**Product:** a reciprocating air brake compressor, driven by a lorry or bus engine.

**Who needs it**
- Engine builders, to charge the vehicle's air brakes. It turns whenever the engine runs, but pumps only part of the time.

**Volume and cost**
- 20,000 a year, at a works cost of 420 dollars or less.

**Targets**
- Swept volume: at least 680 L/min at 1,250 rpm. Top speed: 3,000 rpm.
- Tank pressure: cut-in at 7.6 bar, cut-out at 9 bar.
- Peak drive torque: at most 130 N m when pumping at 9 bar.
- Delivery air: at most 220 °C.
- If the line blocks, it relieves itself, opening between 15 and 19 bar.
- At cut-out the governor sends tank air as a signal, and vents it at cut-in. In between, the compressor delivers nothing and wastes little power.
- Valves last 10,000 hours.
- Size: at most 330 long, 200 wide and 390 mm high. Mass: at most 30 kg.

**Must fit the engine**
- Pilot bore 141 mm, centred on the drive. Four M12 bolts, at (±55, 63) and (±77, −28) mm from that centre (across, up). Oil returns through an opening at (0, −80).
- Hollow drive gear: 23 stub teeth, module 3, 20°, profile shift 0.5, bore 50 mm. Its teeth reach 18 mm behind the mounting face.
- Lines: air M27 × 2, in from above and out at the rear; coolant M16 × 1.5, 2 bar, in at the front and out at the rear; oil M12 × 1.5, 4 bar, at the rear; signal M22 × 1.5, at the rear.

**Environment**
- Engine heat, vibration, oil and road spray.

**Our shop**
- A mid-sized maker of vehicle pumps and compressors, with machining, grinding, presswork and heat treatment. Regular suppliers do iron and light-metal castings of all kinds, forgings, sintered parts, mouldings, weldments, springs, brazing and coatings.

---

Sizes are in mm. x runs along the shaft to the rear from between the cylinders; heights are from the shaft.

## Design decisions

**1. Two cylinders, because of the gear's torque limit.** 680 L/min at 1,250 rpm needs 544 cm³ a turn. In one cylinder with a 50 stroke that means a 118 bore, and 9.8 kN on the piston at 9 bar. Delivery starts about 40° before the top, so the peak torque is 9.8 kN × 25 mm × 0.76 = 186 N m, against 130 allowed. Another stroke changes little, since torque follows the volume per cylinder. Two cylinders of 88 bore and 50 stroke sweep 608 cm³, or 760 L/min. Each piston takes 5.5 kN at 9 bar, and the peak is 104 N m before friction and valve losses.

**2. In line, with throws 180° apart.** A 90° V with the same height from shaft to head top (225) would be 2 × 225 × sin 45° = 318 wide; we have 200. In line, at 95 pitch, the unit is 176 wide. The pistons' main inertia forces cancel. A rocking couple remains, and the flange takes it.

**3. Idling by sliding the inlet valve.** Blowing the delivery off would keep the discharge reeds working and the air heating during every idle hour. Pins that hold the inlet valves open would need plungers and seals in the head, through its inlet gallery. Instead, each inlet valve is a 0.5 strip that slides 12 across its bore. It then covers the two discharge ports and opens the six inlet ports. Air shuttles between the cylinder and a closed chamber in the head, where a check reed traps it, and gives its work back.

**4. A small plunger and a lever move that valve.** The signal ports face front and rear, while the valve slides crosswise. A pivot arm turns the motion and multiplies it by three, so a 16 plunger moves only 4. At 9 bar it pushes with 201 mm² × 0.9 MPa = 181 N; its spring holds 42 N at rest and 76 N fully in. A channel in the valve body takes the signal to the front plunger, so one line serves both.

**5. Reeds that stop gently.** The discharge reed is 0.5 thick and bows up to 1.8 into an arched holder. The holder's 110 radius limits the bending stress to 190 GPa × 0.5 / (2 × 110) = 430 MPa. A stop with a sharp bend would kink the reed at its clamp. The inlet valve's tip drops about 2 into a recess in the deck. The block gasket guides the valve's tail with 0.15 a side and leaves the tip 2.5, so while pumping the tip touches neither window nor recess.

**6. Coolant beside the discharge ports.** A channel 10 wide and 7.4 deep crosses the valve body, 4 from the ports. It joins the head's front and rear jackets. Cross-drilling one thick plate would need plugs. Two steel plates, 11.4 and 4.5 thick, have their channels milled open and are then brazed together. Threads in the body are blind, so they cannot leak into the bores. The cylinders themselves carry fins.

**7. Iron case, aluminium head.** An aluminium case would need liners. Grey iron is honed directly, which serves the cost aim. The head holds about 0.8 L of metal; in iron it would add some 3.5 kg of our 5 kg reserve, and conduct heat worse. It is A356. At 18.9 bar, the most we allow with a blocked line, a bore pushes up with 11.5 kN. The four M8 bolts round it clamp with about 20 kN each.

**8. Crank and bearings sized at relief pressure.** With 11.5 kN on a piston, at 18.9 bar:
- Crankpin, 36 × 21.8: 15 MPa, directly on the aluminium rod.
- Wrist pin, 18 × 21.8: 29 MPa, so the eye has a bronze bush.
- Nearer main bush, 38 × 25: it takes 140/185 of the load, or 9 MPa.
- Crankshaft: the crankpin bends with 11.5 kN × 45 × 140 / 185 = 392 N m, or 86 MPa. Even trebled at an oil drilling, that is about 260 MPa, well below the yield of hardened and tempered 42CrMo4. But the load pulses, and the pins' corners are still drawn sharp: they need fillets, and a fatigue sum before release.

The crankshaft's running play is 0.05 and its end float 0.3. Oil enters the end cover, and 6 mm drillings in the shaft lead it to both crankpins and both main bushes.

**9. A taper carries the drive torque.** At 18.9 bar the torque peaks at up to 165 N m. A 6 × 6 × 14 key alone would be crushed: 11.4 kN on a flank about 8 × 2.5 is over 500 MPa. A 1:10 taper of 14.5 mean radius carries it by friction of 0.12 if the nut pulls with 16.5 kN, which is 68 MPa in the thread relief. The key sets the position.

**10. A ball valve sized for the full flow of a blocked line.** At 3,000 rpm, cylinders that fill completely deliver 36.5 g/s. An 8 ball on a 6 seat, with a short spring and three 3 vents, would let the pressure reach an estimated 20 to 24 bar. So a longer, softer spring, set to 80.7 N, holds a 10 ball on an 8 seat: 80.7 N / 50.3 mm² = 16.0 bar. Its screwed cap sets the pressure.

Near 18.4 bar and 310 °C, a square millimetre passes 3.25 g/s. With a flow coefficient of 0.7 the ball must open 36.5 / (3.25 × 0.7) = 16 mm², which takes 1.0 of its 1.5 lift. For that the spring, at 7.2 N/mm, adds 1.5 bar. The six 6 vents sit right beside the ball, and their back pressure adds about 0.8. That makes 18.4 bar, against the 18.9 that head bolts, crank and bearings are sized for. Each turn of the cap inward also takes 1.0 off the ball's lift. So it may go in by at most 0.4 of a turn from its drawn place, which leaves 1.1; a spring that then still opens below 15 bar is rejected.

## How the pieces are made at 20,000 a year

- **Crankcase:** sand cast on its side over one core. It parts through the cylinder axes, so bosses run back to that plane.
- **Head:** sand cast over one core, which forms both storeys of rooms.
- **End cover:** die cast aluminium; the volume pays for the die and saves machining.
- **Crankshaft, coupling, rods and caps:** forged, with draft. The throws lie in the parting plane.
- **Pistons:** cast in A356, then turned and bored.
- **Reeds, inlet valves, holders, seats, arms, covers and gaskets:** stamped or die cut, with round corners on the reeds.
- **Bushes, plungers, wrist pins and safety valve:** turned.
- **Piston rings and springs:** coiled from wire.
- **Valve plates:** cut or blanked from steel, ground flat, brazed, then tapped.
- **Arm studs and spacer sleeves:** cold formed.

**Bought:** screws, nut, key, dowels, pins, circlips, plugs, washers, ball, PTFE backup rings, and O-rings in FKM because of the heat.

## Order of assembly

1. Press the bushes into case, end cover and rods.
2. Pass the crankshaft in from the rear, through the 96 bore; bolt on the end cover with its O-ring.
3. Join rings, pistons, wrist pins and rods. Lower them into the bores and screw on the caps through the bottom windows.
4. Insert springs and plungers, then guide pins, pivot pins and arms. Close the bottom.
5. Lay on the block gasket and inlet valves.
6. Bolt the discharge reeds and holders to the valve body, and lower it on.
7. Bolt the check valves into the head; fit gasket, head and bolts.
8. Fit plugs and safety valve, then key, coupling and nut.

## Check against the brief

| Target | Verdict |
|---|---|
| 680 L/min | met: 760 |
| 130 N m at 9 bar | not shown: 104 by the sum above, without friction or the pressure lost past the discharge reeds; work both out at 3,000 rpm, and let those reeds lift further if they add over 26 |
| Relief opens at 15 to 19 bar | met cold: 16.0; heat softens the spring, so measure it hot, and change its wire if it opens below 15 |
| 330 × 200 × 390 | met: 293 × 176 × 370 |
| 30 kg | met: 25 |
| Engine and line interfaces | met in size, place and fit: a pilot of 141 would have no play in its bore, so it is 0.05 smaller; single arcs would leave the coupling's tooth gaps about 0.08 a side too narrow for the gear, so they follow the involute, with 0.08 a side of play. Pilot and crankshaft, sitting off centre, can take up 0.05 of that |
| Delivery air at 220 °C | to be tested; compression with exponent 1.3 from 20 °C gives about 225 °C before the head cools it. Work out that cooling, with warm intake air too; if it falls short, the water channel must grow |
| 3,000 rpm; valves last 10,000 h | to be tested |
| No delivery and little power when idling, from 9 down to 7.6 bar | ports covered; the power to be tested; the plungers' hold near 7.6 bar is open, see below |
| Engine heat, vibration, oil and road spray | not shown: served by FKM seals, locking patches, paint and zinc; needs heat, shaker and salt-spray tests |
| 420 dollars | not costed, so get the pieces priced; served by unlined iron bores, stamped valves, the die-cast cover and standard fasteners |

**Weak spots still open**
- Against the peak of the trapped air a plunger needs an estimated 7.9 bar, less about 1.3 for friction. That leaves little in hand near cut-in at 7.6 bar. Friction can't be relied on, so the plunger must grow. The trapped air pushes back on its whole face, so only the spring's share of about 3.8 bar shrinks: at 18 it would need about 7.1.
- When idling, the two outer inlet ports of each cylinder open by only about a tenth. About 280 of 471 mm² is open. Work out the power this costs.
- At the worst play the idle valve still overlaps the discharge ports, by only 0.6. If it leaks, the slide must lengthen.
- Slid for idling, the inlet valve has only about 9 of its straight tail guided, so its tip may touch the gasket's window, which must be widened together with the recess below it.
- The case is thick where the cylinders meet among the fins, and where the top rib meets the flange. Section the first castings there.
- The safety valve's 18.4 bar at full flow is a sum, and leaves only 0.5 bar in hand. The stream past the ball can shift it, so measure it with the line blocked at 3,000 rpm. Above 18.9, seat and spring must grow.

design.py (build123d, millimetres) builds the pieces and their assembly, and ends with product, the parts list, where each made piece names the folder of its shop programs. Its other words: bodies: what moves as one, the first standing still; joins: how the copies of a body hold; joints: a tree, each at 0 in the pose drawn; after: joints that move first; flexible: thin and springy; stops: copies that meet at the end of a range; loops: pins that close a linkage; springs: their two ends; order: each copy with the way it comes from, and how far; show: about six seconds of the product at work; stands: false if it is held, hung or bolted down; mounted: what a wall, door or bench holds; along: threaded on before the wire is fixed; part_of: the larger machine; limbs: a latch, tab or flap that bends as part of its piece; yearly: how many are made in a year; spec: the ratings, loads, sizes and flows of such a product. Part 1 of 2:

FILE: design.py
"""Two-cylinder, water-cooled air brake compressor with sliding inlet valves as its unloader."""

from collections import namedtuple
from functools import cache
from math import atan, copysign, cos, degrees, radians, sin, sqrt, tan

from build123d import *


# x runs along the crankshaft from between the cylinders to the rear; z is measured from the shaft.
Thread = namedtuple("Thread", "d pitch depth drilled")
Boss = namedtuple("Boss", "x y d top")
SIDES = (-1, 1)  # front, rear
UP, DOWN, FRONT, REAR, FAR = (0, 0, 1), (0, 0, -1), (-1, 0, 0), (1, 0, 0), (0, 1, 0)
ON = (Align.CENTER, Align.CENTER, Align.MIN)
PLAY, TIGHT, PIN_TIGHT = 0.05, 0.06, 0.02  # on the diameter of running fits, pressed bushes and pressed pins
CLOSE_IN = 0.04  # a bush's bore is made this much wider, as pressing it in shrinks it
M6_CLEAR, M8_CLEAR, M6_SINK = 6.6, 9, 13.5
BORE, THROW, PITCH, SHAFT_HEIGHT = 88, 25, 95, 96
CYLINDERS = [(s * PITCH / 2, 0) for s in SIDES]
THROWS = [(s * PITCH / 2, s * THROW) for s in SIDES]

# Crankshaft, main bushes and drive coupling
JOURNAL, CRANKPIN, CRANKPIN_W, THRUST_X, END_FLOAT = 38, 36, 22, 80, 0.3
CHEEK_X, CHEEK_R = THRUST_X - END_FLOAT / 2, 25
NOSE_X, TAIL_X, CENTRE_DEPTH = -165, 105, 5
NOSE_D, NOSE_PITCH, RELIEF_D, RELIEF_W = 20, 1.5, 17.6, 4  # M20 x 1.5
TAPER_X, TAPER_L, TAPER_D, TAPER = -138, 24, 28, 0.1  # 1:10, from its small end
KEY_X, KEY_L, KEY_W, KEY_FLOOR, KEYWAY_TOP = -128, 14, 6, 11, 17.3  # DIN 6885 A
# Oval sections of the webs: x, height of the middle, half height, half width
MID_WEB = [(33, THROW, 22, 22), ((PITCH - CRANKPIN_W) / 2, THROW, 22, 22)]
END_WEB = [((PITCH + CRANKPIN_W) / 2, 17, 30, 24), (59.5, 17, 30, 24), (73, 10, 37, 28), (78.5, 10, 37, 28)]
OILWAY, OIL_LEAD, OIL_X, OIL_ANGLE, OIL_ENTRY_Y = 6, 5, 92, 40, -10  # tail to journal to pin to pin to journal
OIL_EXIT = Vector(PITCH / 2, 0, THROW) + Vector(0, 0, CRANKPIN / 2).rotate(Axis.X, -OIL_ANGLE)
OILWAYS = [(Vector(TAIL_X, OIL_ENTRY_Y), Vector(OIL_X - 1, OIL_ENTRY_Y)),
           *[(Vector(s * OIL_X, -JOURNAL / 2), Vector(s * OIL_X, OILWAY / 2)) for s in SIDES],
           *[(OIL_EXIT * s, end * s) for s in SIDES for end in (Vector(OIL_X + 1, 0), OIL_EXIT * -0.02)]]
BUSH_D, BUSH_BORE, BUSH_L, COLLAR_D, COLLAR_T = 44, JOURNAL + CLOSE_IN, 25, 49, 3
SEAT_X = THRUST_X + COLLAR_T
CUP_D, CUP_X, CUP_FLOOR, CUP_BACK, HUB_D, HUB_X = 89, -159, -140, -131, 52, -118
TEETH, TIP_R, ROOT_R, CHIP_ROOM = 23, 33.5, 39, 3
GEAR_MODULE, GEAR_SHIFT, GEAR_ANGLE, GEAR_PLAY = 3, 0.5, radians(20), 0.08  # play on each flank

# Rods, pistons and rings; a piston's heights are measured from its pin
ROD, ROD_W, BIG_END_R, SHANK_T, ROD_DRAFT = 103, 21.8, 25, 14, 5
EYE_R, EYE_D, SPRAY_HOLE = 15.5, 21, 4
LUG_Y, LUG_H, LUG_R, CAP_H, CAP_SCREW_Y = 31.5, 21, 8, 12, 24.5
CAP_THREAD, CAP_HOLE, CAP_SPOT = Thread(6, 1, 15, 17), 6.4, 11
DOWELS, DOWEL_D, DOWEL_HOLE, DOWEL_DEPTH = [(6.5, s * 22.5) for s in SIDES], 3, 3.03, 6  # locate the cap, one way round only
CROWN, SKIRT, BELT_Z, SKIRT_D, BELT_D, GROOVE_D = 31.5, -35, 11.5, 87.8, 87.4, 81  # the skirt gains 0.13 on the bore when hot
RING_W, OIL_RING_W, RING_D, RING_BORE, RING_GAP = 2.5, 4, BORE - PLAY, 82, 0.4  # as closed on the bore's oil film
RING_FREE = 10  # degrees that a ring springs open, so that it presses on the bore with 0.11 MPa
OIL_CHANNEL, CHANNEL_D, RING_DRAIN, RING_DRAINS, PISTON_DRAIN = 1.85, BORE - 2, 1.5, 6, 3
GROOVES = [(24.5, RING_W), (18.5, RING_W), (BELT_Z, OIL_RING_W)]  # lower flank, width
WRIST_D, WRIST_BORE, WRIST_L, WRIST_PLAY = 18, 10, 66, 0.03
EYE_BORE = WRIST_D + CLOSE_IN
CLIP_X, CLIP_D, CLIP_W = 33.2, 19, 1.1  # grooves for DIN 472 circlips

# Crankcase
DECK, DECK_T, PLAN_X, PLAN_Y, PLAN_R, PLAN_BOW = 160, 15, 113, (-73, 67), 16, 900
BARREL_R, NECK_R, CYLINDER_R, WALL, RUN_OUT = 68, 61, 53, 6, 51
FIN_R, FIN_Z, FIN_PITCH, FINS = 59, 92, 13, 4
FLANGE_X, FLANGE_T, FLANGE_HOLE, PILOT_D, PILOT_L, BELL_R = -162, 13, 13, 141 - PLAY, 6, 64
FLANGE_EDGE = [(0, 85, 60), (60, 76, 12), (88, 34, 50), (88, -34, 40), (71, -58, 25), (55, -68, 8), (49, -84, 8)]  # y, z, radius
FLANGE_HOLES = [(-55, 63), (55, 63), (77, -28), (0, -80), (-77, -28)]  # for four M12 bolts; the lowest drains the oil
BOSS_X, REAR_X, SPIGOT_D, SPIGOT_L, SQUARE = -108, 108, 96, 11, (53, 52)
COVER_BOLTS, COVER_THREAD = [(y, z) for y in (-41, 41) for z in (-41, 41)], Thread(8, 1.25, 15, 17.5)
PAD_Z, PAD, WINDOW, BOTTOM_T, FIBRE_T = -56, (58, 90), (26, 68), 6, 0.5
PAD_SCREWS, PAD_THREAD = [(x, y) for x in (-20, 20) for y in (-36, 36)], Thread(6, 1, 11.2, 13)
PAD_BOSS_W, BEARING_WALL = 2 * WALL, (-103, -94)  # bosses of the bottom screws; faces of the wall that carries the front bush
HEAD_BOLTS, HEAD_THREAD = [(x, y) for y in (-41, 41) for x in (-PITCH, 0, PITCH)], Thread(8, 1.25, 20, 22.5)

# Unloader of the rear cylinder; the front one is its mirror image
UNLOADER_Y, UNLOADER_Z, UNLOADER_R, UNLOADER_X = -59, 145, 15.5, (39, 114)
UNLOADER_PORT = Thread(22, 1.5, 15, 20)  # M22 x 1.5 control port
UNLOADER_FLOOR, PLUNGER_D, PLUNGER_X, PLUNGER_TRAVEL, STEM_D = 45, 16, (70, 95), 4, 8
SEAL_X, SEAL_W, SEAL_D, AIR_HOLE, AIR_X = 86.5, 3.7, 13, 4, 95.5
UNLOADER_SPRING = dict(wire=1.6, outer=12, active_coils=7, free_length=30, fitted_length=PLUNGER_X[0] - UNLOADER_FLOOR)
PIN_D, PIN_HOLE, PIN_SLOT, ARM_EYE, ARM_T, ARM_R, STUD_HEAD, STUD_L = 4, 4.1, 4.15, 4.03, 2, 5, (6, 1), 3.5
POCKET_DEPTH, PIVOT_DEPTH, STUD_DEPTH, STUD_ROOM, STUD_SLOT, GUIDE_SLOT = 2.3, 9, 3.6, 1.5, 8, 5
GUIDE_FOOT, SEAL_LEAD = DECK - 20.3, 1.8  # floor of the guide pin's hole; lead-in for the plunger's O-ring
GUIDE_HOLE = PIN_D + 0.03  # the guide pin lifts out to free the plunger, and the valve body keeps it in
PIVOT, STUD = Vector(76, -49), Vector(PITCH / 2, -63)
GUIDE = Vector(PIVOT.X + PLUNGER_TRAVEL / 2, UNLOADER_Y)
SWING = 2 * degrees(atan(PLUNGER_TRAVEL / 2 / (PIVOT.Y - GUIDE.Y)))
STUD_PATH = [PIVOT + (STUD - PIVOT).rotate(Axis.Z, -a) for a in (0, SWING / 2, SWING)]
SLIDE = STUD_PATH[2].Y - STUD.Y
PIVOTS, AIR_HOLES = [(s * PIVOT.X, PIVOT.Y) for s in SIDES], [(s * AIR_X, UNLOADER_Y) for s in SIDES]

# Valve body
BLOCK_GASKET_T, LOWER_T, UPPER_T, HEAD_GASKET_T = 0.6, 11.4, 4.5, 0.5
BEAD_FOOT, BEAD_TOP, BEAD_H = 2.5, 1, 0.15  # half beads, drawn free; the head bolts press them flat
LOWER_Z = DECK + BLOCK_GASKET_T
REED_Z = LOWER_Z + LOWER_T + UPPER_T
HEAD_Z = REED_Z + HEAD_GASKET_T
PORT_D, PORT_PITCH, INLET_R, INLET_ARC, REED_Y = 10, 16, 35, 125, -13
INLET_ANGLES = [radians(INLET_ARC * (k / 5 - 0.5)) for k in range(6)]
INLET_PORTS = [(x + INLET_R * sin(a), INLET_R * cos(a)) for x, _ in CYLINDERS for a in INLET_ANGLES]
DISCHARGE_PORTS = [(x + s * PORT_PITCH / 2, REED_Y) for x, _ in CYLINDERS for s in SIDES]
SHORT_BOLTS, SHORT_THREAD = [(x, 14.5) for x, _ in CYLINDERS], Thread(8, 1.25, 11, 13)  # blind
WATER_HOLES, WATER_Y, WATER_W, WATER_DEPTH = [(-60, -52), (60, -52)], -27, 10, 7.4
WATER_WAY = [WATER_HOLES[0], *[(x, WATER_Y) for x, _ in WATER_HOLES], WATER_HOLES[1]]
AIR_WAY, AIR_W, AIR_DEPTH = [AIR_HOLES[0], (-85, -66), (85, -66), AIR_HOLES[1]], 5, 3

# Valves; a strip's sizes are measured from its bolt
VALVE_T, VALVE_R, VALVE_WINDOW, VALVE_ROOT, LIFT_DEPTH = 0.5, 42, 28, -36, 2
VALVE_TIP, VALVE_TAIL = (56, 47), (44, -67.5)  # width, y
SIDE_ROOM, TIP_ROOM, END_ROOM = 0.15, 2.5, 1.2  # the gasket's window guides the inlet valve's tail; its tip stays clear of window and recess
STRIP_W, STRIP_END, STRIP_ROOT, HOLDER_T, BEND_R, SLEEVE = 16, 8, 9, 2, 8, (11, 6.4, 8)
REED_BOLT_X, HOLDER_SPAN, REED_L, REED_T = 96, 87, 66, 0.5
VALVE_BOLTS = [(s * x, REED_Y) for x in (REED_BOLT_X, REED_BOLT_X - HOLDER_SPAN) for s in SIDES]
VALVE_THREAD = Thread(6, 1, 11.5, 13)
BODY_THREADS = [(SHORT_THREAD, SHORT_BOLTS), (VALVE_THREAD, VALVE_BOLTS)]  # tapped into both plates after brazing
ARCH_H, ARCH_R = 1.8, 110  # the discharge reed rolls onto the holder's wide bends, which limit how far it curves
ARCH = [(-STRIP_END, 0), (14, 0), (31, ARCH_H), (57, ARCH_H), (74, -REED_T), (HOLDER_SPAN + STRIP_END, -REED_T)]
GUIDE_X, GUIDE_GAP, GUIDE_Z = (43, 49), 18.4, -1.4
LUG_POCKET_Y, LUG_POCKET_W, LUG_POCKET_DEPTH = 10.5, 5, 1.5  # the holder's lugs dip into the valve body
LUG_POCKETS = [[(s * (REED_BOLT_X - x), REED_Y + t * LUG_POCKET_Y) for x in GUIDE_X] for s in SIDES for t in SIDES]
CHECK_X, CHECK_Y, CHECK_L, CHECK_T, SEAT_T, CHECK_SLOT, SLOT_AT = 73, 41, 60, 0.3, 2, (40, 9), 36
RAMP = [(-STRIP_END, 0), (STRIP_ROOT, 0), (CHECK_L, 4)]
REED_LIFT = {"check reed": 4.4, "inlet reed": 1.4, "discharge reed": 0.6}  # degrees until each meets its stop

# Head; heights from its joint face
HEAD_H, CEILING, GALLERY, RIB_PITCH = 48, 24, (30, 42), 15
SPINE_Y, CHECK_Z, POST_D = 4, 25.5, 18
BOLT_PAD, SHORT_SEAT, SPOT_D = 48.5, 45.5, 22
BOLT_PADS = [Boss(x, y, SPOT_D - 3, BOLT_PAD) for x, y in HEAD_BOLTS]
INLET, BLIND, SAFETY = Boss(-7, 0, 37, 63), Boss(88, -11, 36, 62), Boss(-33, -56, 33, 54)
WATER_IN, WATER_OUT, OVERHANG_Z = Boss(-72, -58, 25, 58), Boss(106, -65, 25, 58), 28
PORT_X, PORT_Y, FRONT_PORT_Z, REAR_PORT_Z = 116, -11, 36, 35
LIFTING_EYE, LIFTING_D, LEAD_IN = (25, 21, 57), 12, 1
AIR_PORT, WATER_PORT = Thread(27, 2, 19, 25), Thread(16, 1.5, 14, 21)  # M27 x 2 air ports, M16 x 1.5 coolant ports
SAFETY_PORT, CHECK_THREAD = Thread(18, 1.5, 23, 32), Thread(6, 1, 14.5, 16.5)
WASHER_SEAT, WASHER_T = 22.5, 1.5  # for the safety valve's DIN 7603 washer
TOP_PORTS = [(INLET, AIR_PORT), (SAFETY, SAFETY_PORT), (WATER_IN, WATER_PORT), (WATER_OUT, WATER_PORT)]

# End cover
COVER_T, COVER_SEAL_X, COVER_SEAL_W, COVER_SEAL_D = 7, 101, 3.3, 92
OIL_AT, OIL_PORT = (116, -54, 0), Thread(12, 1.5, 12, 14.5)  # M12 x 1.5 oil port
OIL_FEED, FEED_AT, FEED_WAY = (4.8, 42), Vector(OIL_AT) + (2, 0, 0), Vector(FAR).rotate(Axis.Z, 15)

# Safety valve; heights from its shoulder
BODY_AF, BODY_Z, HEX_Z, CAP_D, CAP_TOP, CAP_SOCKET = 22, (-20, 37), 11, 19, 5, (6, 4)
SEAT_D, SEAT_Z, BALL_D, BALL_LIFT, CAP_SCREW, CAP_RELIEF, CAP_STEM = 8, 4, 10, 1.5, 7.5, 1.3, 7
CAP_Z = BODY_Z[1] + 1  # the cap stands clear, so that it sets the pressure, by 1.4 bar a turn
VENT_D, VENT_Z, VENTS = 6, 7.3, [Vector(REAR).rotate(Axis.Z, 60 * k) for k in range(6)]  # beside the ball, for little back pressure
CHAMBER = Thread(16, 1, 8.5, BODY_Z[1] - SEAT_Z)
BALL_Z = SEAT_Z + sqrt(BALL_D**2 - SEAT_D**2) / 2
STEM_L = CAP_Z - BALL_Z - BALL_D / 2 - BALL_LIFT
SAFETY_SPRING = dict(wire=1.6, outer=11.2, active_coils=9, free_length=31.7, fitted_length=20.5)  # 81 N, or 16 bar on the seat


def outline(points, radius=0):
    """A polygon with rounded corners; a third number gives a corner its own radius."""
    with BuildSketch() as sketch:
        Polygon(*[p[:2] for p in points], align=None)
        for p in points:
            if r := p[2] if len(p) > 2 else radius:
                fillet(sketch.vertices().sort_by_distance((*p[:2], 0))[0], r)
    return sketch.sketch


def grown(points, radius):
    """All that lies within radius of a polygon."""
    with BuildSketch() as sketch:
        Polygon(*points, align=None)
        offset(amount=radius)
    return sketch.sketch


def track(points, width):
    """A channel with round ends."""
    with BuildSketch() as sketch:
        for a, b in zip(points, points[1:]):
            SlotCenterPoint((Vector(a) + Vector(b)) / 2, b, width)
    return sketch.sketch


def patch(x0, x1, y0, y1, radius=0):
    return outline([(x0, y0), (x1, y0), (x1, y1), (x0, y1)], radius)


def both_sides(points):
    """Completes a half outline about its second axis."""
    return points + [(-p[0], *p[1:]) for p in reversed(points) if p[0]]


def sided(side, *points):
    return [(side * p.X, p.Y) for p in points]


def arch(middle, foot, centre, r):
    """A round-topped pad whose flanks have draft."""
    with BuildSketch() as sketch:
        with Locations((middle, centre)):
            Circle(r)
            way, lean = (1 if centre > foot else -1), radians(3)
            half = r / cos(lean) + abs(centre - foot) * tan(lean)
            add(outline(both_sides([(r * cos(lean), way * r * sin(lean)), (half, foot - centre)])))
    return sketch.sketch


def about_x(profile, mode=Mode.ADD):
    revolve(outline(profile), Axis.X, mode=mode)


def about_z(profile, mode=Mode.ADD):
    revolve(Plane.XZ * outline(profile), Axis.Z, mode=mode)


def along_x(sketch, x0, x1, mode=Mode.ADD):
    return extrude(Plane.YZ.offset(x0) * sketch, x1 - x0, dir=REAR, mode=mode)


def along_z(sketch, z0, z1, mode=Mode.ADD):
    return extrude(Plane.XY.offset(z0) * sketch, z1 - z0, dir=UP, mode=mode)


def hole(at, way, d, depth, lead=0):
    return Solid.make_cylinder(d / 2, depth + lead, Plane(at, z_dir=way).offset(-lead))


def drill_point(at, way, d):
    return Solid.make_cone(d / 2, 0, d / 2 / tan(radians(59)), Plane(at, z_dir=way))


def tapped(at, way, thread):
    return hole(at, way, thread.d, thread.depth) + hole(at, way, round(thread.d - thread.pitch, 1), thread.drilled)


def lead_in(at, way, d, size=LEAD_IN, sunk=0):
    return Solid.make_cone(d / 2 + size, d / 2 - size, 2 * size, Plane(at, z_dir=way).offset(sunk))


def recess(sketch, top, depth):
    return extrude(Plane.XY.offset(top) * sketch, depth, dir=DOWN, mode=Mode.PRIVATE)


def cut(*shapes):
    add(shapes, mode=Mode.SUBTRACT)


def punch(points, d):
    with Locations(*points):
        Circle(d / 2, mode=Mode.SUBTRACT)


def plan(inset=0):
    """The outline that deck, gaskets, valve body and head share."""
    with BuildSketch() as sketch:
        add(patch(-2 * PLAN_X, 2 * PLAN_X, PLAN_Y[0] + inset, PLAN_Y[1] - inset))
        for s in SIDES:
            with Locations((s * (PLAN_BOW - PLAN_X), 0)):
                Circle(PLAN_BOW - inset, mode=Mode.INTERSECT)
        fillet([v for v in sketch.vertices() if abs(v.Y) > 1], PLAN_R - inset)
    return sketch.sketch


def flange_outline():
    with BuildSketch() as sketch:
        with BuildLine():
            edge = [(-y, z, r) for y, z, r in FLANGE_EDGE[:0:-1]] + FLANGE_EDGE
            Polyline(*[p[:2] for p in edge])
            ThreePointArc(edge[-1][:2], (0, -SHAFT_HEIGHT), edge[0][:2])
        make_face()
        for y, z, r in edge:
            fillet(sketch.vertices().sort_by_distance((y, z, 0))[0], r)
    return sketch.sketch


def cover_outline():
    (y, z), crown = SQUARE, SQUARE[1] + 3
    return outline(both_sides([(0, crown, 200), (y, z), (y, -z), (0, -crown, 200)]), 11)


def arm_pocket(side):
    return grown(sided(side, PIVOT, GUIDE, *STUD_PATH), ARM_R + 0.5)


def guide_path(side):
    """The slot of a guide pin; its outer end stops the plunger."""
    outer = GUIDE - ((GUIDE_SLOT - PIN_D) / 2, 0)
    return sided(side, outer, outer - (PLUNGER_TRAVEL, 0))


def stud_slot(side):
    return track(sided(side, *STUD_PATH[::2]), STUD_SLOT)


def lift_recess(x):
    """Lets the inlet valve's tips drop, and stops them."""
    half = VALVE_TIP[0] / 2 + TIP_ROOM
    return patch(x - half, x + half, 20, VALVE_TIP[1] + SLIDE + END_ROOM, 5.5)

@cache
def case_outside():
    """The casting parts at y = 0, so every boss runs back to that plane and every flat leans away from it."""
    back = FLANGE_X + FLANGE_T
    with BuildPart() as cylinder:
        about_z([(0, 30), (CYLINDER_R - 2.5, 30), (CYLINDER_R, 76), (CYLINDER_R, DECK - 5), (0, DECK - 5)])
    with BuildPart() as fin:
        about_z([(CYLINDER_R - 2, -3.6), (FIN_R, -2.2, 2.4), (FIN_R, 2.2, 2.4), (CYLINDER_R - 2, 3.6)])
    with BuildPart() as fins:
        with Locations(*[(x, 0, FIN_Z + k * FIN_PITCH) for x, _ in CYLINDERS for k in range(FINS)]):
            add(fin.part)
        along_z(outline(both_sides([(91, 70), (95, 0), (91, -70)])), 0, DECK, Mode.INTERSECT)
    with BuildPart() as flange:
        along_x(flange_outline(), FLANGE_X, back + 2)
        along_z(outline([(FLANGE_X, 100), (back - 1, 100), (back + 1, 0), (back - 1, -100), (FLANGE_X, -100)]), -100, 100, Mode.INTERSECT)
    with BuildPart() as deck:
        along_z(plan(), DECK - DECK_T - 1, DECK)
        along_x(outline(both_sides([(0, DECK - DECK_T), (80, DECK - DECK_T + 3), (80, DECK)])), -120, 120, Mode.INTERSECT)
    with BuildPart() as end:  # unloader barrel, corner gusset and middle rib
        (inner, outer), low, side = UNLOADER_X, UNLOADER_Z - UNLOADER_R, UNLOADER_Y - UNLOADER_R
        along_x(outline([(side + 4, DECK), (side, UNLOADER_Z + 4, 20), (side, low, UNLOADER_R), (0, low - 2), (0, DECK)]), inner - 1, outer)
        along_z(outline([(inner - 1, 0), (inner + 1, -80), (outer, -80), (outer, -44), (PLAN_X + 1, 0)]), 0, DECK, Mode.INTERSECT)
        loft([Plane.XY.offset(z) * outline([(60, y), (x - 1.5, y, r), (x, 0), (x - 1.5, -y, r), (60, -y)])
              for z, x, y, r in ((FIN_Z + FIN_PITCH, 94, 45, 6), (DECK - 10, 106, 54, 10))])
        extrude(Plane.XZ * outline([(95, 110), (100, 112), (109, DECK - 10), (95, DECK - 10)]), 3, both=True, taper=3)
    with BuildPart() as body:
        about_x([(back - 5, 0), (back - 5, NECK_R), (-84, NECK_R, 6), (-74, BARREL_R, 8), (76, BARREL_R, 10), (96, 52.5, 10), (REAR_X, 52.5), (REAR_X, 0)])
        with Locations(*CYLINDERS):
            add(cylinder.part)
        fillet(body.edges(Select.NEW), 4)
        below = outline(both_sides([(0, PAD_Z + 1.5), (60, PAD_Z + 3), (60, -80)]))
        loft([Pos(x, 0, z) * Plane.YZ.location * below for x, z in ((-96, -9), (-82, 0), (100, 0))], ruled=True, mode=Mode.SUBTRACT)
        about_x([(back - 5, NECK_R - 1), (back - 5, NECK_R + 7), (back - 1, NECK_R + 7), (back + 1, NECK_R + 0.5, 5), (back + 12, NECK_R - 1)])
        about_x([(FLANGE_X - PILOT_L, 0), (FLANGE_X - PILOT_L, PILOT_D / 2), (FLANGE_X, PILOT_D / 2), (FLANGE_X, 0)])
        loft([Plane.YZ.offset(x) * cover_outline().scale(f) for x, f in ((74, 0.9), (90, 1), (REAR_X, 1))], ruled=True)
        add([flange.part, fins.part, deck.part, end.part, end.part.mirror(Plane.YZ)])
        extrude(Plane.XZ * patch(-10, 10, DECK - 31, DECK - 2, 8), 52, both=True, taper=1.5)  # middle bolt bosses
        extrude(Plane.XZ * patch(back - 5, -95, 50, 81), 4, both=True, taper=5)  # top rib
        along_x(outline(both_sides([(0, 9), (BARREL_R - 0.5, 2.5, 2), (BARREL_R - 0.5, -2.5, 2), (0, -9)])), back - 5, -70)  # side ribs
        trough = [(back - 5, -40), (back - 5, -93), (-140, -93, 10), (-80, -52), (-80, -40)]
        extrude(Plane.XZ * outline(trough), 18, both=True, taper=2)
        for x, _ in CYLINDERS:
            along_z(Pos(x, 0) * outline(both_sides([(PAD[0] / 2, PAD[1] / 2, 6), (PAD[0] / 2 + 1, 0), (PAD[0] / 2, -PAD[1] / 2, 6)])), PAD_Z, -35)
    return body.part


@cache
def case_room():
    """Coupling bell, oil drain, crank chamber, bottom windows and the run-out under the bores."""
    inside, neck, mouth, (front, back) = BARREL_R - WALL, NECK_R - WALL - 1, FLANGE_X - PILOT_L, BEARING_WALL
    with BuildPart() as room:
        about_x([(2 - SEAT_X, 0), (2 - SEAT_X, 28, 2), (back, 29, 4), (back, neck, 4), (-82, neck, 6), (-71, inside, 6), (72, inside, 6),
                 (86, 48.5), (REAR_X - SPIGOT_L - 1, 48.5), (REAR_X - SPIGOT_L - 1, 0)])
        along_x(patch(-60, 60, -80, PAD_Z + 7), -100, REAR_X, Mode.SUBTRACT)
        for x, _ in CYLINDERS:
            for u, v in PAD_SCREWS:
                along_z(track([(x + u, v), (x + u, 1.5 * v)], PAD_BOSS_W), PAD_Z, PAD_Z + 17, Mode.SUBTRACT)
            along_z(Pos(x, 0) * patch(-WINDOW[0] / 2, WINDOW[0] / 2, -WINDOW[1] / 2, WINDOW[1] / 2, 4), PAD_Z - 10, -30)
            with Locations((x, 0, 32)):
                Cylinder(BORE / 2 + 1.5, RUN_OUT - 32, align=ON)
        about_x([(mouth - 10, 0), (mouth - 10, BELL_R), (mouth + 2, BELL_R), (-147, neck, 10), (front, neck, 6), (front, 29, 2), (BOSS_X, 28, 2), (BOSS_X, 0)])
        drain = [(-150, -33), (-150, -87.5), (-142, -87.5), (-84, -47), (-84, -33)]
        extrude(Plane.XZ * outline(drain, 3), 12, both=True)
    return room.part


def make_crankcase():
    ports = [((s * UNLOADER_X[1], UNLOADER_Y, UNLOADER_Z), (-s, 0, 0)) for s in SIDES]
    with BuildPart() as case:
        add(case_outside())
        cut(case_room())
        cut(hole((REAR_X, 0, 0), FRONT, SPIGOT_D, SPIGOT_L + 2) + lead_in((REAR_X, 0, 0), FRONT, SPIGOT_D),
            hole((-SEAT_X, 0, 0), FRONT, BUSH_D, 30) + hole((-SEAT_X, 0, 0), REAR, COLLAR_D + 1, 5),
            *[hole((x, y, DECK), DOWN, BORE, DECK - RUN_OUT + 1) for x, y in CYLINDERS],
            *[hole((FLANGE_X, y, z), REAR, FLANGE_HOLE, FLANGE_T + 5) for y, z in FLANGE_HOLES],
            *[tapped((REAR_X, y, z), FRONT, COVER_THREAD) for y, z in COVER_BOLTS],
            *[tapped((x, y, DECK), DOWN, HEAD_THREAD) for x, y in HEAD_BOLTS],
            *[tapped((x + u, v, PAD_Z), UP, PAD_THREAD) for x, _ in CYLINDERS for u, v in PAD_SCREWS],
            *[tapped(*port, UNLOADER_PORT) + hole(*port, PLUNGER_D, UNLOADER_X[1] - UNLOADER_FLOOR) for port in ports],
            *[recess(arm_pocket(s), DECK, POCKET_DEPTH) for s in SIDES])
        cut(*[lead_in(*port, PLUNGER_D, SEAL_LEAD, UNLOADER_PORT.drilled) for port in ports])
        cut(*[hole((x, y, DECK), DOWN, AIR_HOLE, DECK - UNLOADER_Z) for x, y in AIR_HOLES],
            *[hole((x, y, DECK), DOWN, PIN_D, PIVOT_DEPTH) for x, y in PIVOTS],
            *[recess(track(guide_path(s), GUIDE_SLOT), DECK, DECK - UNLOADER_Z) for s in SIDES],
            *[recess(stud_slot(s), DECK, STUD_DEPTH) for s in SIDES],
            *[recess(lift_recess(x), DECK, LIFT_DEPTH) for x, _ in CYLINDERS])
    return case.part


def head_rooms_plan(upper):
    """Below: two inlet chambers, the discharge cavity and two water jackets. Above: the inlet gallery and the jackets."""
    r, bolt_y = 3, HEAD_BOLTS[0][1]  # walls are drawn r too thick, and the rooms then grown to round their corners
    walls = [([(-120, SPINE_Y), (120, SPINE_Y)], WALL)]
    walls += [([(x, y), (x, SPINE_Y + 6)], POST_D) for x, y in SHORT_BOLTS]
    walls += [([(x, y), (1.3 * x, y)], POST_D) for x, y in HEAD_BOLTS if x]
    if upper:
        walls += [([(s * CHECK_X, CHECK_Y), (s * 120, CHECK_Y)], POST_D) for s in SIDES]
        walls += [([(SAFETY.x, -80), SAFETY[:2]], 28), ([SAFETY[:2], INLET[:2]], WALL)]
        walls += [([BLIND[:2], (120, BLIND.y)], BLIND.d), ([(PITCH + 5, bolt_y + 5), (PITCH + 5, BLIND.y)], 24)]
    else:
        walls += [([(0, SPINE_Y), (0, 80)], WALL)]
        walls += [([(s * 120, bolt_y), (SAFETY.x + s * 13, bolt_y), (SAFETY.x + s * 13, -80)], WALL) for s in SIDES]
    with BuildSketch() as rooms:
        add(plan(WALL + 1 + r))
        cut(*[track(points, width + 2 * r) for points, width in walls])
        punch([(0, bolt_y), (0, -bolt_y)], POST_D + 2 * r)
        if upper:
            with Locations(INLET[:2]):
                cut(outline(both_sides([(25, SPINE_Y), (25, -25, 24)])))
                add(outline(both_sides([(13, 15), (13, -13, 12)])))
        offset(amount=r)
    return rooms.sketch


@cache
def head_outside():
    with BuildPart() as head:
        extrude(plan(), HEAD_H, taper=1.2)
        fillet(head.edges().group_by(Axis.Z)[-1], 3)
        for boss in (INLET, BLIND, SAFETY, WATER_IN, WATER_OUT, *BOLT_PADS):
            foot = OVERHANG_Z if boss is WATER_OUT else HEAD_H - WALL
            with Locations((boss.x, boss.y, foot)):
                Cone(boss.d / 2 + (boss.top - foot) * tan(radians(1.5)), boss.d / 2, boss.top - foot, align=ON)
        fillet(head.edges().filter_by_position(Axis.Z, BLIND.top, BLIND.top), 2)
        along_x(arch(PORT_Y, 0, FRONT_PORT_Z + 3, 13), -PORT_X, -90)
        along_x(arch(PORT_Y, 0, REAR_PORT_Z, 18), BLIND.x, PORT_X)
        side = Pos(SAFETY.x, PLAN_Y[0] - 2) * Rot(88.5, 0, 0)
        extrude(side * outline(both_sides([(17, HEAD_H - 0.5, 1), (17, 12, 16.5)])), 8, dir=FAR)  # pad under the safety valve
        x, y, z = LIFTING_EYE
        loft([Plane.XY.offset(h) * patch(x - t, x + t, y - w, y + w, 2) for h, t, w in ((HEAD_H - 1, 3.5, 25), (z + 11, 2.8, 11))])
        feet = head.edges().filter_by(Plane.XY).filter_by_position(Axis.Z, HEAD_H - 0.1, HEAD_H + 0.1)
        fillet([e for e in feet if abs(e.center().X - x) < 5 and abs(e.center().Y - y) < 30 or e.distance_to((INLET.x, INLET.y, HEAD_H)) < 20], 2.5)
    return head.part


@cache
def head_rooms():
    with BuildPart() as upper:
        along_z(head_rooms_plan(True), *GALLERY)
        fillet(upper.edges().filter_by(Plane.XY), 2.5)
    with BuildSketch() as openings:  # between the two storeys
        add([patch(-84, -53, -63, -47, 4), patch(12, 84, -63, -47, 4)])
        with Locations(*[(s * (CHECK_X - SLOT_AT), CHECK_Y) for s in SIDES]):
            SlotOverall(CHECK_SLOT[0], CHECK_SLOT[1] + 1)
    with BuildPart() as rooms:
        along_z(head_rooms_plan(False), -5, CEILING)
        fillet(rooms.edges().group_by(Axis.Z)[-1], 2.5)
        cut(*[recess(track([(x + k * RIB_PITCH, SPINE_Y), (x + k * RIB_PITCH, -20)], 5), CEILING, 14) for x, _ in CYLINDERS for k in (-1, 0, 1)])
        cut(*[recess(patch(s * (CHECK_X - 14), s * PITCH, CHECK_Y - 13, CHECK_Y + 13, 4), CEILING, 2.5) for s in SIDES])  # check valve pads
        tower = hole((BLIND.x, BLIND.y - 0.5, CEILING - 5), UP, 23, HEAD_H - CEILING + 5)  # the discharge cavity rises to its port
        outlet = recess(track([(WATER_OUT.x - 18, WATER_OUT.y + 7), WATER_OUT[:2]], 12), GALLERY[1] + 1, 10)
        add([upper.part, recess(openings.sketch, GALLERY[0] + 1, WALL + 2), tower, outlet])
        cut(hole((PORT_X, PORT_Y, REAR_PORT_Z), FRONT, 35, AIR_PORT.depth), hole((-PORT_X, PORT_Y, FRONT_PORT_Z), REAR, 28, WATER_PORT.depth + 1))
    return rooms.part


def check_pocket(side):
    return track([(side * CHECK_X, CHECK_Y), (side * (CHECK_X - CHECK_L + STRIP_END), CHECK_Y)], STRIP_W + 0.5)


def make_head():
    with BuildPart() as head:
        add(head_outside())
        cut(*[tapped((boss.x, boss.y, boss.top), DOWN, port) for boss, port in TOP_PORTS],
            tapped((-PORT_X, PORT_Y, FRONT_PORT_Z), REAR, WATER_PORT), tapped((PORT_X, PORT_Y, REAR_PORT_Z), FRONT, AIR_PORT),
            hole(LIFTING_EYE, FRONT, LIFTING_D, 5, lead=5),
            *[hole((x, y, 0), UP, M8_CLEAR, BOLT_PAD) for x, y in HEAD_BOLTS + SHORT_BOLTS],
            *[hole((x, y, SHORT_SEAT), UP, SPOT_D, 5) for x, y in SHORT_BOLTS],
            *[recess(check_pocket(s), CHECK_Z, 6) + tapped((s * CHECK_X, CHECK_Y, CHECK_Z), UP, CHECK_THREAD) for s in SIDES])
        cut(hole((SAFETY.x, SAFETY.y, SAFETY.top), DOWN, WASHER_SEAT, WASHER_T))
        cut(head_rooms(), lead_in((-PORT_X, PORT_Y, FRONT_PORT_Z), REAR, WATER_PORT.d),
            *[lead_in((boss.x, boss.y, boss.top), DOWN, WATER_PORT.d) for boss in (WATER_IN, WATER_OUT)])
    return head.part


def flipped(rows):
    """The same web sections for the front throw."""
    return [(-x, -z, h, w) for x, z, h, w in reversed(rows)]


def ovals(rows):
    loft([Plane.YZ.offset(x) * Pos(0, z) * Rot(0, 0, 90) * Face(Wire.make_ellipse(h, w)) for x, z, h, w in rows], ruled=True)


def crank_webs():
    (x, z, _, w), back = MID_WEB[0], END_WEB[-1][0] - 0.5
    with BuildPart() as webs:
        for rows in (flipped(END_WEB), flipped(MID_WEB) + MID_WEB, END_WEB):
            ovals(rows)
        along_z(outline(both_sides([(back - 4, 35), (back, 0), (back - 4, -35)])), -50, 50, Mode.INTERSECT)  # forging draft
        add([hole((s * CHEEK_X, 0, 0), (-s, 0, 0), 2 * CHEEK_R, 6) for s in SIDES])
        extrude(Plane.XZ * track([(-0.65 * x, -0.65 * z), (0.65 * x, 0.65 * z)], 13), w + 1, both=True, taper=7)  # raised strips
    return webs.part


def taper_r(x):
    return (TAPER_D + (x - TAPER_X) * TAPER) / 2


JOURNAL_R, SHOULDER_X = (JOURNAL - PLAY) / 2, TAPER_X + TAPER_L
NOSE = [(NOSE_X, NOSE_D / 2 - 1.2), (NOSE_X + 1.2, NOSE_D / 2), (TAPER_X, NOSE_D / 2), (TAPER_X, TAPER_D / 2),
        (SHOULDER_X, taper_r(SHOULDER_X)), (SHOULDER_X, JOURNAL_R - 1), (SHOULDER_X + 2, JOURNAL_R), (-CHEEK_X, JOURNAL_R)]
TAIL = [(TAIL_X, JOURNAL_R - 1), (TAIL_X - 2, JOURNAL_R), (CHEEK_X, JOURNAL_R)]


def make_crankshaft():
    with BuildPart() as shaft:
        add(crank_webs())
        with Locations(*[(s * PITCH / 2, 0, s * THROW) for s in SIDES]):
            Cylinder((CRANKPIN - PLAY) / 2, CRANKPIN_W, rotation=(0, 90, 0))
        for end in (NOSE, TAIL):
            x = end[0][0]  # with a 60 degree centre hole
            about_x([(x - copysign(CENTRE_DEPTH, x), 0), (x, CENTRE_DEPTH * tan(radians(30))), *end, (end[-1][0], 0)])
        revolve(patch(TAPER_X - RELIEF_W, TAPER_X, RELIEF_D / 2, NOSE_D), Axis.X, mode=Mode.SUBTRACT)
        add(Pos(KEY_X, KEY_FLOOR) * make_key(), mode=Mode.SUBTRACT)
        for start, end in OILWAYS:
            cut(hole(start, end - start, OILWAY, (end - start).length, lead=OIL_LEAD) + drill_point(end, end - start, OILWAY))
    return shaft.part


def make_key():
    with BuildPart() as key:
        with BuildSketch(Plane.XZ):
            SlotOverall(KEY_L, KEY_W)
        extrude(amount=-KEY_W)
    return key.part


def gap_edge(r):
    """Where the involute flank of a tooth gap, with its play, crosses radius r."""
    base = TEETH * GEAR_MODULE / 2 * cos(GEAR_ANGLE)
    rise = sqrt((r / base)**2 - 1)
    half = (radians(90) + 2 * GEAR_SHIFT * tan(GEAR_ANGLE)) / TEETH + tan(GEAR_ANGLE) - GEAR_ANGLE
    half += atan(rise) - rise + GEAR_PLAY / base
    return r * cos(half), r * sin(half)


def spline_outline():
    """The toothed opening that takes the engine's drive gear: module 3, 20 degrees, shift 0.5, stub teeth."""
    radii = [TIP_R - 0.5 + k * (ROOT_R - TIP_R + 0.5) / 4 for k in range(5)]
    with BuildSketch() as gap:
        with BuildLine():
            for s in SIDES:  # two arcs follow each involute to 0.01
                edge = [(x, s * y) for x, y in map(gap_edge, radii)]
                ThreePointArc(*edge[:3])
                ThreePointArc(*edge[2:])
            for x, y in (gap_edge(radii[0]), gap_edge(radii[-1])):
                Line((x, y), (x, -y))
        make_face()
        fillet(gap.vertices().group_by(Axis.X)[-1], 0.8)
    with BuildSketch() as sketch:
        Circle(TIP_R)
        with PolarLocations(0, TEETH, start_angle=90):
            add(gap.sketch)
    return sketch.sketch


CUP = [(HUB_X, HUB_D / 2 - 1), (HUB_X - 1, HUB_D / 2), (CUP_BACK + 4, HUB_D / 2), (CUP_BACK, HUB_D / 2 + 4),
       (CUP_BACK, CUP_D / 2 - 1), (CUP_BACK - 1, CUP_D / 2)]


def make_coupling():
    with BuildPart() as coupling:
        about_x([(HUB_X, taper_r(HUB_X)), *CUP, (CUP_X, CUP_D / 2), (CUP_X, TIP_R - 1), (CUP_FLOOR, TIP_R - 1), (CUP_FLOOR, taper_r(CUP_FLOOR))])
        cut(hole((CUP_FLOOR, 0, 0), FRONT, 2 * ROOT_R + 1, CHIP_ROOM))  # room for the broach's chips
        along_x(spline_outline(), CUP_X, CUP_FLOOR, Mode.SUBTRACT)
        along_x(patch(0, KEYWAY_TOP, -KEY_W / 2, KEY_W / 2), CUP_FLOOR, HUB_X, Mode.SUBTRACT)
    return coupling.part


MAIN_BUSH = [(BUSH_L, BUSH_D / 2 - 0.5), (BUSH_L - 1.5, (BUSH_D + TIGHT) / 2), (COLLAR_T, (BUSH_D + TIGHT) / 2), (COLLAR_T, COLLAR_D / 2), (0, COLLAR_D / 2)]
EYE_BUSH = [(ROD_W / 2, EYE_D / 2 - 0.3), (ROD_W / 2 - 1, (EYE_D + TIGHT) / 2), (-ROD_W / 2, (EYE_D + TIGHT) / 2)]


def make_main_bush():
    with BuildPart() as bush:
        about_x([(BUSH_L, BUSH_BORE / 2), *MAIN_BUSH, (0, BUSH_BORE / 2 + 1), (1, BUSH_BORE / 2)])
    return bush.part


def make_wrist_pin_bush():
    with BuildPart() as bush:
        about_x([(ROD_W / 2, EYE_BORE / 2), *EYE_BUSH, (-ROD_W / 2, EYE_BORE / 2)])
        cut(hole((0, 0, 0), UP, SPRAY_HOLE, EYE_D))
    return bush.part

def make_wrist_pin():
    with BuildPart() as pin:
        Cylinder((WRIST_D - WRIST_PLAY) / 2, WRIST_L)
        chamfer(pin.edges().filter_by(GeomType.CIRCLE), 0.5)
        Hole(WRIST_BORE / 2)
    return pin.part

def big_end_half(lug, corner, stock):
    """Half of the big end with its screw lugs; with stock, as it is forged."""
    with BuildSketch(Plane.YZ) as half:
        Circle(BIG_END_R)
        add(patch(-LUG_Y, LUG_Y, -20, lug, corner))
        add(patch(-40, 40, -2.5, 40), mode=Mode.INTERSECT)
        Circle(CRANKPIN / 2 - 2.5, mode=Mode.SUBTRACT)
    extrude(half.sketch, ROD_W / 2 + stock, both=True, taper=ROD_DRAFT)


def rod_forging(stock=0):
    with BuildPart() as rod:
        big_end_half(LUG_H, LUG_R, stock)
        with BuildSketch(Plane.YZ):
            with Locations((0, ROD)):
                Circle(EYE_R)
        extrude(amount=ROD_W / 2 + stock, both=True, taper=ROD_DRAFT)
        extrude(Plane.YZ * outline(both_sides([(24, LUG_H - 1), (14, 34, 25), (11, ROD - 5)])), SHANK_T / 2, both=True, taper=ROD_DRAFT)
        for s in SIDES:  # I-section
            extrude(Plane.YZ.offset(s * SHANK_T / 2) * track([(0, 38), (0, ROD - 26)], 14), 4, dir=(-s, 0, 0), taper=20, mode=Mode.SUBTRACT)
        fillet([e for e in rod.edges() if abs(abs(e.center().X) - SHANK_T / 2 + 4) < 0.01], 3)
    return rod.part


def cap_forging(stock=0):
    with BuildPart() as cap:
        big_end_half(CAP_H + 2, 3, stock)
    return cap.part


def make_rod():
    with BuildPart() as rod:
        add(rod_forging())
        split(bisect_by=Plane.XY)
        cut(hole((0, 0, 0), REAR, CRANKPIN, ROD_W, lead=ROD_W))
        cut(hole((0, 0, ROD), REAR, EYE_D, ROD_W, lead=ROD_W))
        cut(hole((0, 0, ROD), UP, SPRAY_HOLE, EYE_D))
        for s in SIDES:
            cut(tapped((0, s * CAP_SCREW_Y, 0), UP, CAP_THREAD))
        cut(*[hole((x, y, 0), UP, DOWEL_D, DOWEL_DEPTH) for x, y in DOWELS])
    return rod.part


def make_rod_cap():
    with BuildPart() as cap:
        add(cap_forging())
        split(bisect_by=Plane.XY)
        cut(hole((0, 0, 0), REAR, CRANKPIN, ROD_W, lead=ROD_W))
        for s in SIDES:
            cut(hole((0, s * CAP_SCREW_Y, 0), UP, CAP_HOLE, CAP_H))
            cut(hole((0, s * CAP_SCREW_Y, CAP_H), UP, CAP_SPOT, BIG_END_R))
        cut(*[hole((x, y, 0), UP, DOWEL_HOLE, DOWEL_DEPTH) for x, y in DOWELS])
    return cap.part


def piston_room():
    """The hollow under the crown, between the pin bosses, and the two reliefs of the skirt."""
    with BuildPart() as bosses:
        along_x(arch(0, CROWN, 0, 13.5), -BORE / 2, BORE / 2)
        extrude(Plane.XZ * outline(both_sides([(11.5, CROWN), (13.5, -15)])), 20, both=True, mode=Mode.SUBTRACT)
    with BuildPart() as room:
        about_z([(0, CROWN - 6), (35, CROWN - 6, 4), (35.7, 8, 5), (39, 0, 5), (40.2, SKIRT - 3), (0, SKIRT - 3)])
        add(bosses.part, mode=Mode.SUBTRACT)
        for s in SIDES:
            extrude(Plane.XZ * outline([(s * 20, SKIRT - 3), (s * 33, -20, 12), (s * 50, -20), (s * 50, SKIRT - 3)]), 50, both=True)
    return room.part


PISTON = [(BELT_D / 2, CROWN), (BELT_D / 2, BELT_Z), (SKIRT_D / 2, BELT_Z), (SKIRT_D / 2, SKIRT)]


def make_piston():
    with BuildPart() as piston:
        about_z([(0, CROWN), *PISTON, (0, SKIRT)])
        add(piston_room(), mode=Mode.SUBTRACT)
        for z, width in GROOVES:
            revolve(Plane.XZ * patch(GROOVE_D / 2, BORE, z, z + width), Axis.Z, mode=Mode.SUBTRACT)
        cut(hole((0, 0, 0), REAR, WRIST_D, BORE, lead=BORE))
        for s in SIDES:
            cut(hole((s * CLIP_X, 0, 0), (s, 0, 0), CLIP_D, CLIP_W))
        cut(hole((0, 0, BELT_Z + OIL_RING_W / 2), FAR, PISTON_DRAIN, BORE, lead=BORE))
    return piston.part


def make_split_ring(outer, bore, gap, width):
    with BuildPart() as ring:
        Cylinder(outer / 2, width, align=ON)
        Hole(bore / 2)
        along_z(patch(0, outer, -gap / 2, gap / 2), 0, width, Mode.SUBTRACT)
    return ring.part


def make_compression_ring():
    return make_split_ring(RING_D, RING_BORE, RING_GAP, RING_W - PLAY)


DRAIN_WAYS = [Vector(FAR).rotate(Axis.Z, 360 * k / RING_DRAINS) for k in range(RING_DRAINS)]


def make_oil_ring():
    middle = (OIL_RING_W - PLAY) / 2
    with BuildPart() as ring:
        add(make_split_ring(RING_D, RING_BORE, RING_GAP, 2 * middle))
        revolve(Plane.XZ * patch(CHANNEL_D / 2, BORE, middle - OIL_CHANNEL / 2, middle + OIL_CHANNEL / 2), Axis.Z, mode=Mode.SUBTRACT)
        for way in DRAIN_WAYS:
            cut(hole((0, 0, middle), way, RING_DRAIN, BORE))
    return ring.part


def cover_casting(stock=0):
    """The end cover before its seats are turned; stock lies on the joint face, spigot, hub and port."""
    face, back, nose, hub = REAR_X - stock, REAR_X + COVER_T, REAR_X - SPIGOT_L - stock, SEAT_X - stock
    with BuildPart() as cover:
        extrude(Plane.YZ.offset(REAR_X - 1) * cover_outline(), COVER_T + 1, taper=3)
        fillet(cover.edges().group_by(Axis.X)[-1], 1.5)
        boss = Plane((0, OIL_AT[1] - stock, 0), x_dir=UP, z_dir=FAR) * arch(0, REAR_X - 1, OIL_AT[0], 9)
        extrude(boss, 26 + stock)
        along_z(Pos(back, OIL_AT[1]) * outline([(0, 26), (3.5, 18), (12, 16), (12, 26)]), -20, 20, Mode.SUBTRACT)
        split(bisect_by=Plane.YZ.offset(face))
        r = (SPIGOT_D - PLAY) / 2
        about_x([(hub, 0), (hub, 26), (nose, 26.3), (nose, r + stock), (face, r + 1.5 * stock), (face, 0)])
        with BuildSketch(Plane.YZ.offset(REAR_X - SPIGOT_L - 1)):  # pockets between six ribs
            Circle(42.5)
            Circle(26.5, mode=Mode.SUBTRACT)
            with PolarLocations(35, 6):
                Rectangle(30, 3, mode=Mode.SUBTRACT)
            add(patch(-50, 0, -3.3, 3.3), mode=Mode.SUBTRACT)
            fillet(vertices(), 2.5)
        extrude(amount=SPIGOT_L + 4, taper=2, mode=Mode.SUBTRACT)
        fillet(cover.edges(Select.LAST).group_by(Axis.X)[-1], 1)
        about_x([(hub, 0), (hub, BUSH_D / 2 - 0.4), (back - 4, BUSH_D / 2 - 1, 1.5), (back - 4, 0)], Mode.SUBTRACT)
    return cover.part


def make_end_cover():
    nose, r = REAR_X - SPIGOT_L, (SPIGOT_D - PLAY) / 2
    with BuildPart() as cover:
        add(cover_casting())
        cut(hole((SEAT_X, 0, 0), REAR, BUSH_D, BUSH_L - COLLAR_T + 1))
        revolve(patch(COVER_SEAL_X, COVER_SEAL_X + COVER_SEAL_W, COVER_SEAL_D / 2, r + 1), Axis.X, mode=Mode.SUBTRACT)
        about_x([(nose, r - 1), (nose + 2, r + 1), (nose, r + 1)], Mode.SUBTRACT)
        for y, z in COVER_BOLTS:
            cut(hole((REAR_X, y, z), REAR, M8_CLEAR, COVER_T))
        cut(tapped(OIL_AT, FAR, OIL_PORT))
        cut(hole(FEED_AT, FEED_WAY, *OIL_FEED))
    return cover.part


def make_bottom_cover():
    with BuildPart() as cover:
        with BuildSketch():
            RectangleRounded(*PAD, 6)
        extrude(amount=BOTTOM_T)
        with Locations(*[(x, y, BOTTOM_T) for x, y in PAD_SCREWS]):
            CounterSinkHole(M6_CLEAR / 2, M6_SINK / 2, counter_sink_angle=90)
    return cover.part


def make_bottom_gasket():
    with BuildPart() as gasket:
        with BuildSketch():
            RectangleRounded(*PAD, 6)
            RectangleRounded(*WINDOW, 4, mode=Mode.SUBTRACT)
            punch(PAD_SCREWS, M6_CLEAR)
        extrude(amount=FIBRE_T)
    return gasket.part


def valve_outline(slide=0, gap=0, tip_gap=0, end=0):
    """The inlet valve's edge; with its slide and the room round it, the window that guides it."""
    (tip, top), (tail, bottom) = VALVE_TIP, VALVE_TAIL
    tip, tail = tip / 2 + tip_gap, tail / 2 + gap
    with BuildSketch() as sketch:
        with Locations((0, 0), (0, slide)):
            Circle(BORE / 2 + gap if slide else VALVE_R)
        add(patch(-tip, tip, 0, top + slide + end, 5))
        add(patch(-tail, tail, bottom - end, 0, 5))
        fillet([v for v in sketch.vertices() if 20 < abs(v.Y) < 46 and abs(abs(v.X) - (tip if v.Y > 0 else tail)) < 0.01
                and abs(v.Y - top + 5) > 0.01], 6)
    return sketch.sketch


def make_inlet_valve():
    with BuildPart() as valve:
        with BuildSketch(mode=Mode.PRIVATE) as window:
            Circle(VALVE_WINDOW)
            add(patch(-40, 40, -40, REED_Y - PORT_D / 2 - 0.5), mode=Mode.SUBTRACT)
            fillet(window.vertices().group_by(Axis.Y)[0], 8)
        with BuildSketch():
            add(valve_outline())
            add([window.sketch, patch(-13, 13, -54, VALVE_ROOT, 6)], mode=Mode.SUBTRACT)
            with Locations((0, STUD.Y)):
                SlotCenterToCenter(2 * (STUD.X - STUD_PATH[2].X) + 0.5, PIN_SLOT, mode=Mode.SUBTRACT)
        extrude(amount=VALVE_T)
    return valve.part


def beads(rooms):
    """A gasket's raised lands round the rooms that it seals."""
    rims = [room.outer_wire() for room in rooms.faces()]
    return [Solid.make_loft([rim.offset_2d(BEAD_FOOT), Pos(0, 0, BEAD_H) * rim.offset_2d(BEAD_TOP)], ruled=True) for rim in rims]


def embossed(flat, rooms, thickness):
    lands = beads(rooms)
    with BuildPart() as gasket:
        along_z(flat, 0, thickness)
        with Locations((0, 0, thickness)):
            add(lands)
        cut(*lands)
        along_z(flat, 0, 2 * thickness, Mode.INTERSECT)
    return gasket.part


def block_gasket_blank():
    with BuildSketch() as blank:
        add(plan())
        with Locations(*CYLINDERS):
            add(valve_outline(SLIDE, SIDE_ROOM, TIP_ROOM, END_ROOM), mode=Mode.SUBTRACT)
        punch(HEAD_BOLTS, M8_CLEAR)
        punch(PIVOTS + AIR_HOLES, PIN_HOLE)
    return blank.face()


def deck_rooms_plan():
    """Each valve's window with its arm's pocket, which shares the cylinder's pressure, and the control air holes."""
    with BuildSketch() as rooms:
        with Locations(*CYLINDERS):
            add(valve_outline(SLIDE, SIDE_ROOM, TIP_ROOM, END_ROOM))
        add([patch(s * STUD.X, s * (GUIDE.X + ARM_R + 0.5), VALVE_TAIL[1] - END_ROOM, 0, 5) for s in SIDES])
        with Locations(*AIR_HOLES):
            Circle(PIN_HOLE / 2)
    return rooms.sketch


def make_block_gasket():
    return embossed(block_gasket_blank(), deck_rooms_plan(), BLOCK_GASKET_T)


def head_gasket_blank():
    with BuildSketch() as blank:
        add(plan())
        add(head_rooms_plan(False), mode=Mode.SUBTRACT)
        punch(HEAD_BOLTS + SHORT_BOLTS, M8_CLEAR)
    return blank.face()


def make_head_gasket():
    return embossed(head_gasket_blank(), head_rooms_plan(False), HEAD_GASKET_T)


def tap_valve_body(top):
    cut(*[tapped((x, y, top), DOWN, size) for size, places in BODY_THREADS for x, y in places])


def make_lower_valve_plate():
    with BuildPart() as plate:
        with BuildSketch():
            add(plan())
            punch(HEAD_BOLTS, M8_CLEAR)
            punch(INLET_PORTS + DISCHARGE_PORTS, PORT_D)
            punch(PIVOTS + AIR_HOLES, PIN_HOLE)
        extrude(amount=LOWER_T)
        tap_valve_body(LOWER_T + UPPER_T)
        along_z(track(WATER_WAY, WATER_W), LOWER_T - WATER_DEPTH, LOWER_T, Mode.SUBTRACT)
        along_z(track(AIR_WAY, AIR_W), LOWER_T - AIR_DEPTH, LOWER_T, Mode.SUBTRACT)
        for s in SIDES:
            along_z(stud_slot(s), 0, STUD_ROOM, Mode.SUBTRACT)
    return plate.part


def make_upper_valve_plate():
    with BuildPart() as plate:
        with BuildSketch():
            add(plan())
            punch(HEAD_BOLTS, M8_CLEAR)
            punch(DISCHARGE_PORTS, PORT_D)
            punch(WATER_HOLES, WATER_W)
            with BuildLine(mode=Mode.PRIVATE):
                ports = CenterArc((0, 0), INLET_R, 90 - INLET_ARC / 2, INLET_ARC)
            with Locations(*CYLINDERS):
                SlotArc(ports, PORT_D + 2, mode=Mode.SUBTRACT)
        extrude(amount=UPPER_T)
        tap_valve_body(UPPER_T)
        cut(*[recess(track(ends, LUG_POCKET_W), UPPER_T, LUG_POCKET_DEPTH) for ends in LUG_POCKETS])
    return plate.part


def strip(length, *holes):
    """A round-ended strip that runs from its bolt toward +x."""
    with BuildSketch() as sketch:
        add(track([(0, 0), (length - STRIP_END, 0)], STRIP_W))
        punch([(x, 0) for x in (0, *holes)], M6_CLEAR)
    return sketch.sketch


def bent(side_view, radius):
    """Sheet whose underside follows side_view."""
    with BuildSketch(Plane.XZ) as section:
        with BuildLine():
            FilletPolyline(*side_view, radius=radius)
            offset(amount=HOLDER_T, side=Side.LEFT)
        make_face()
    extrude(section.sketch, STRIP_W, both=True)


def make_discharge_reed():
    with BuildPart() as reed:
        extrude(strip(REED_L), REED_T)
    return reed.part
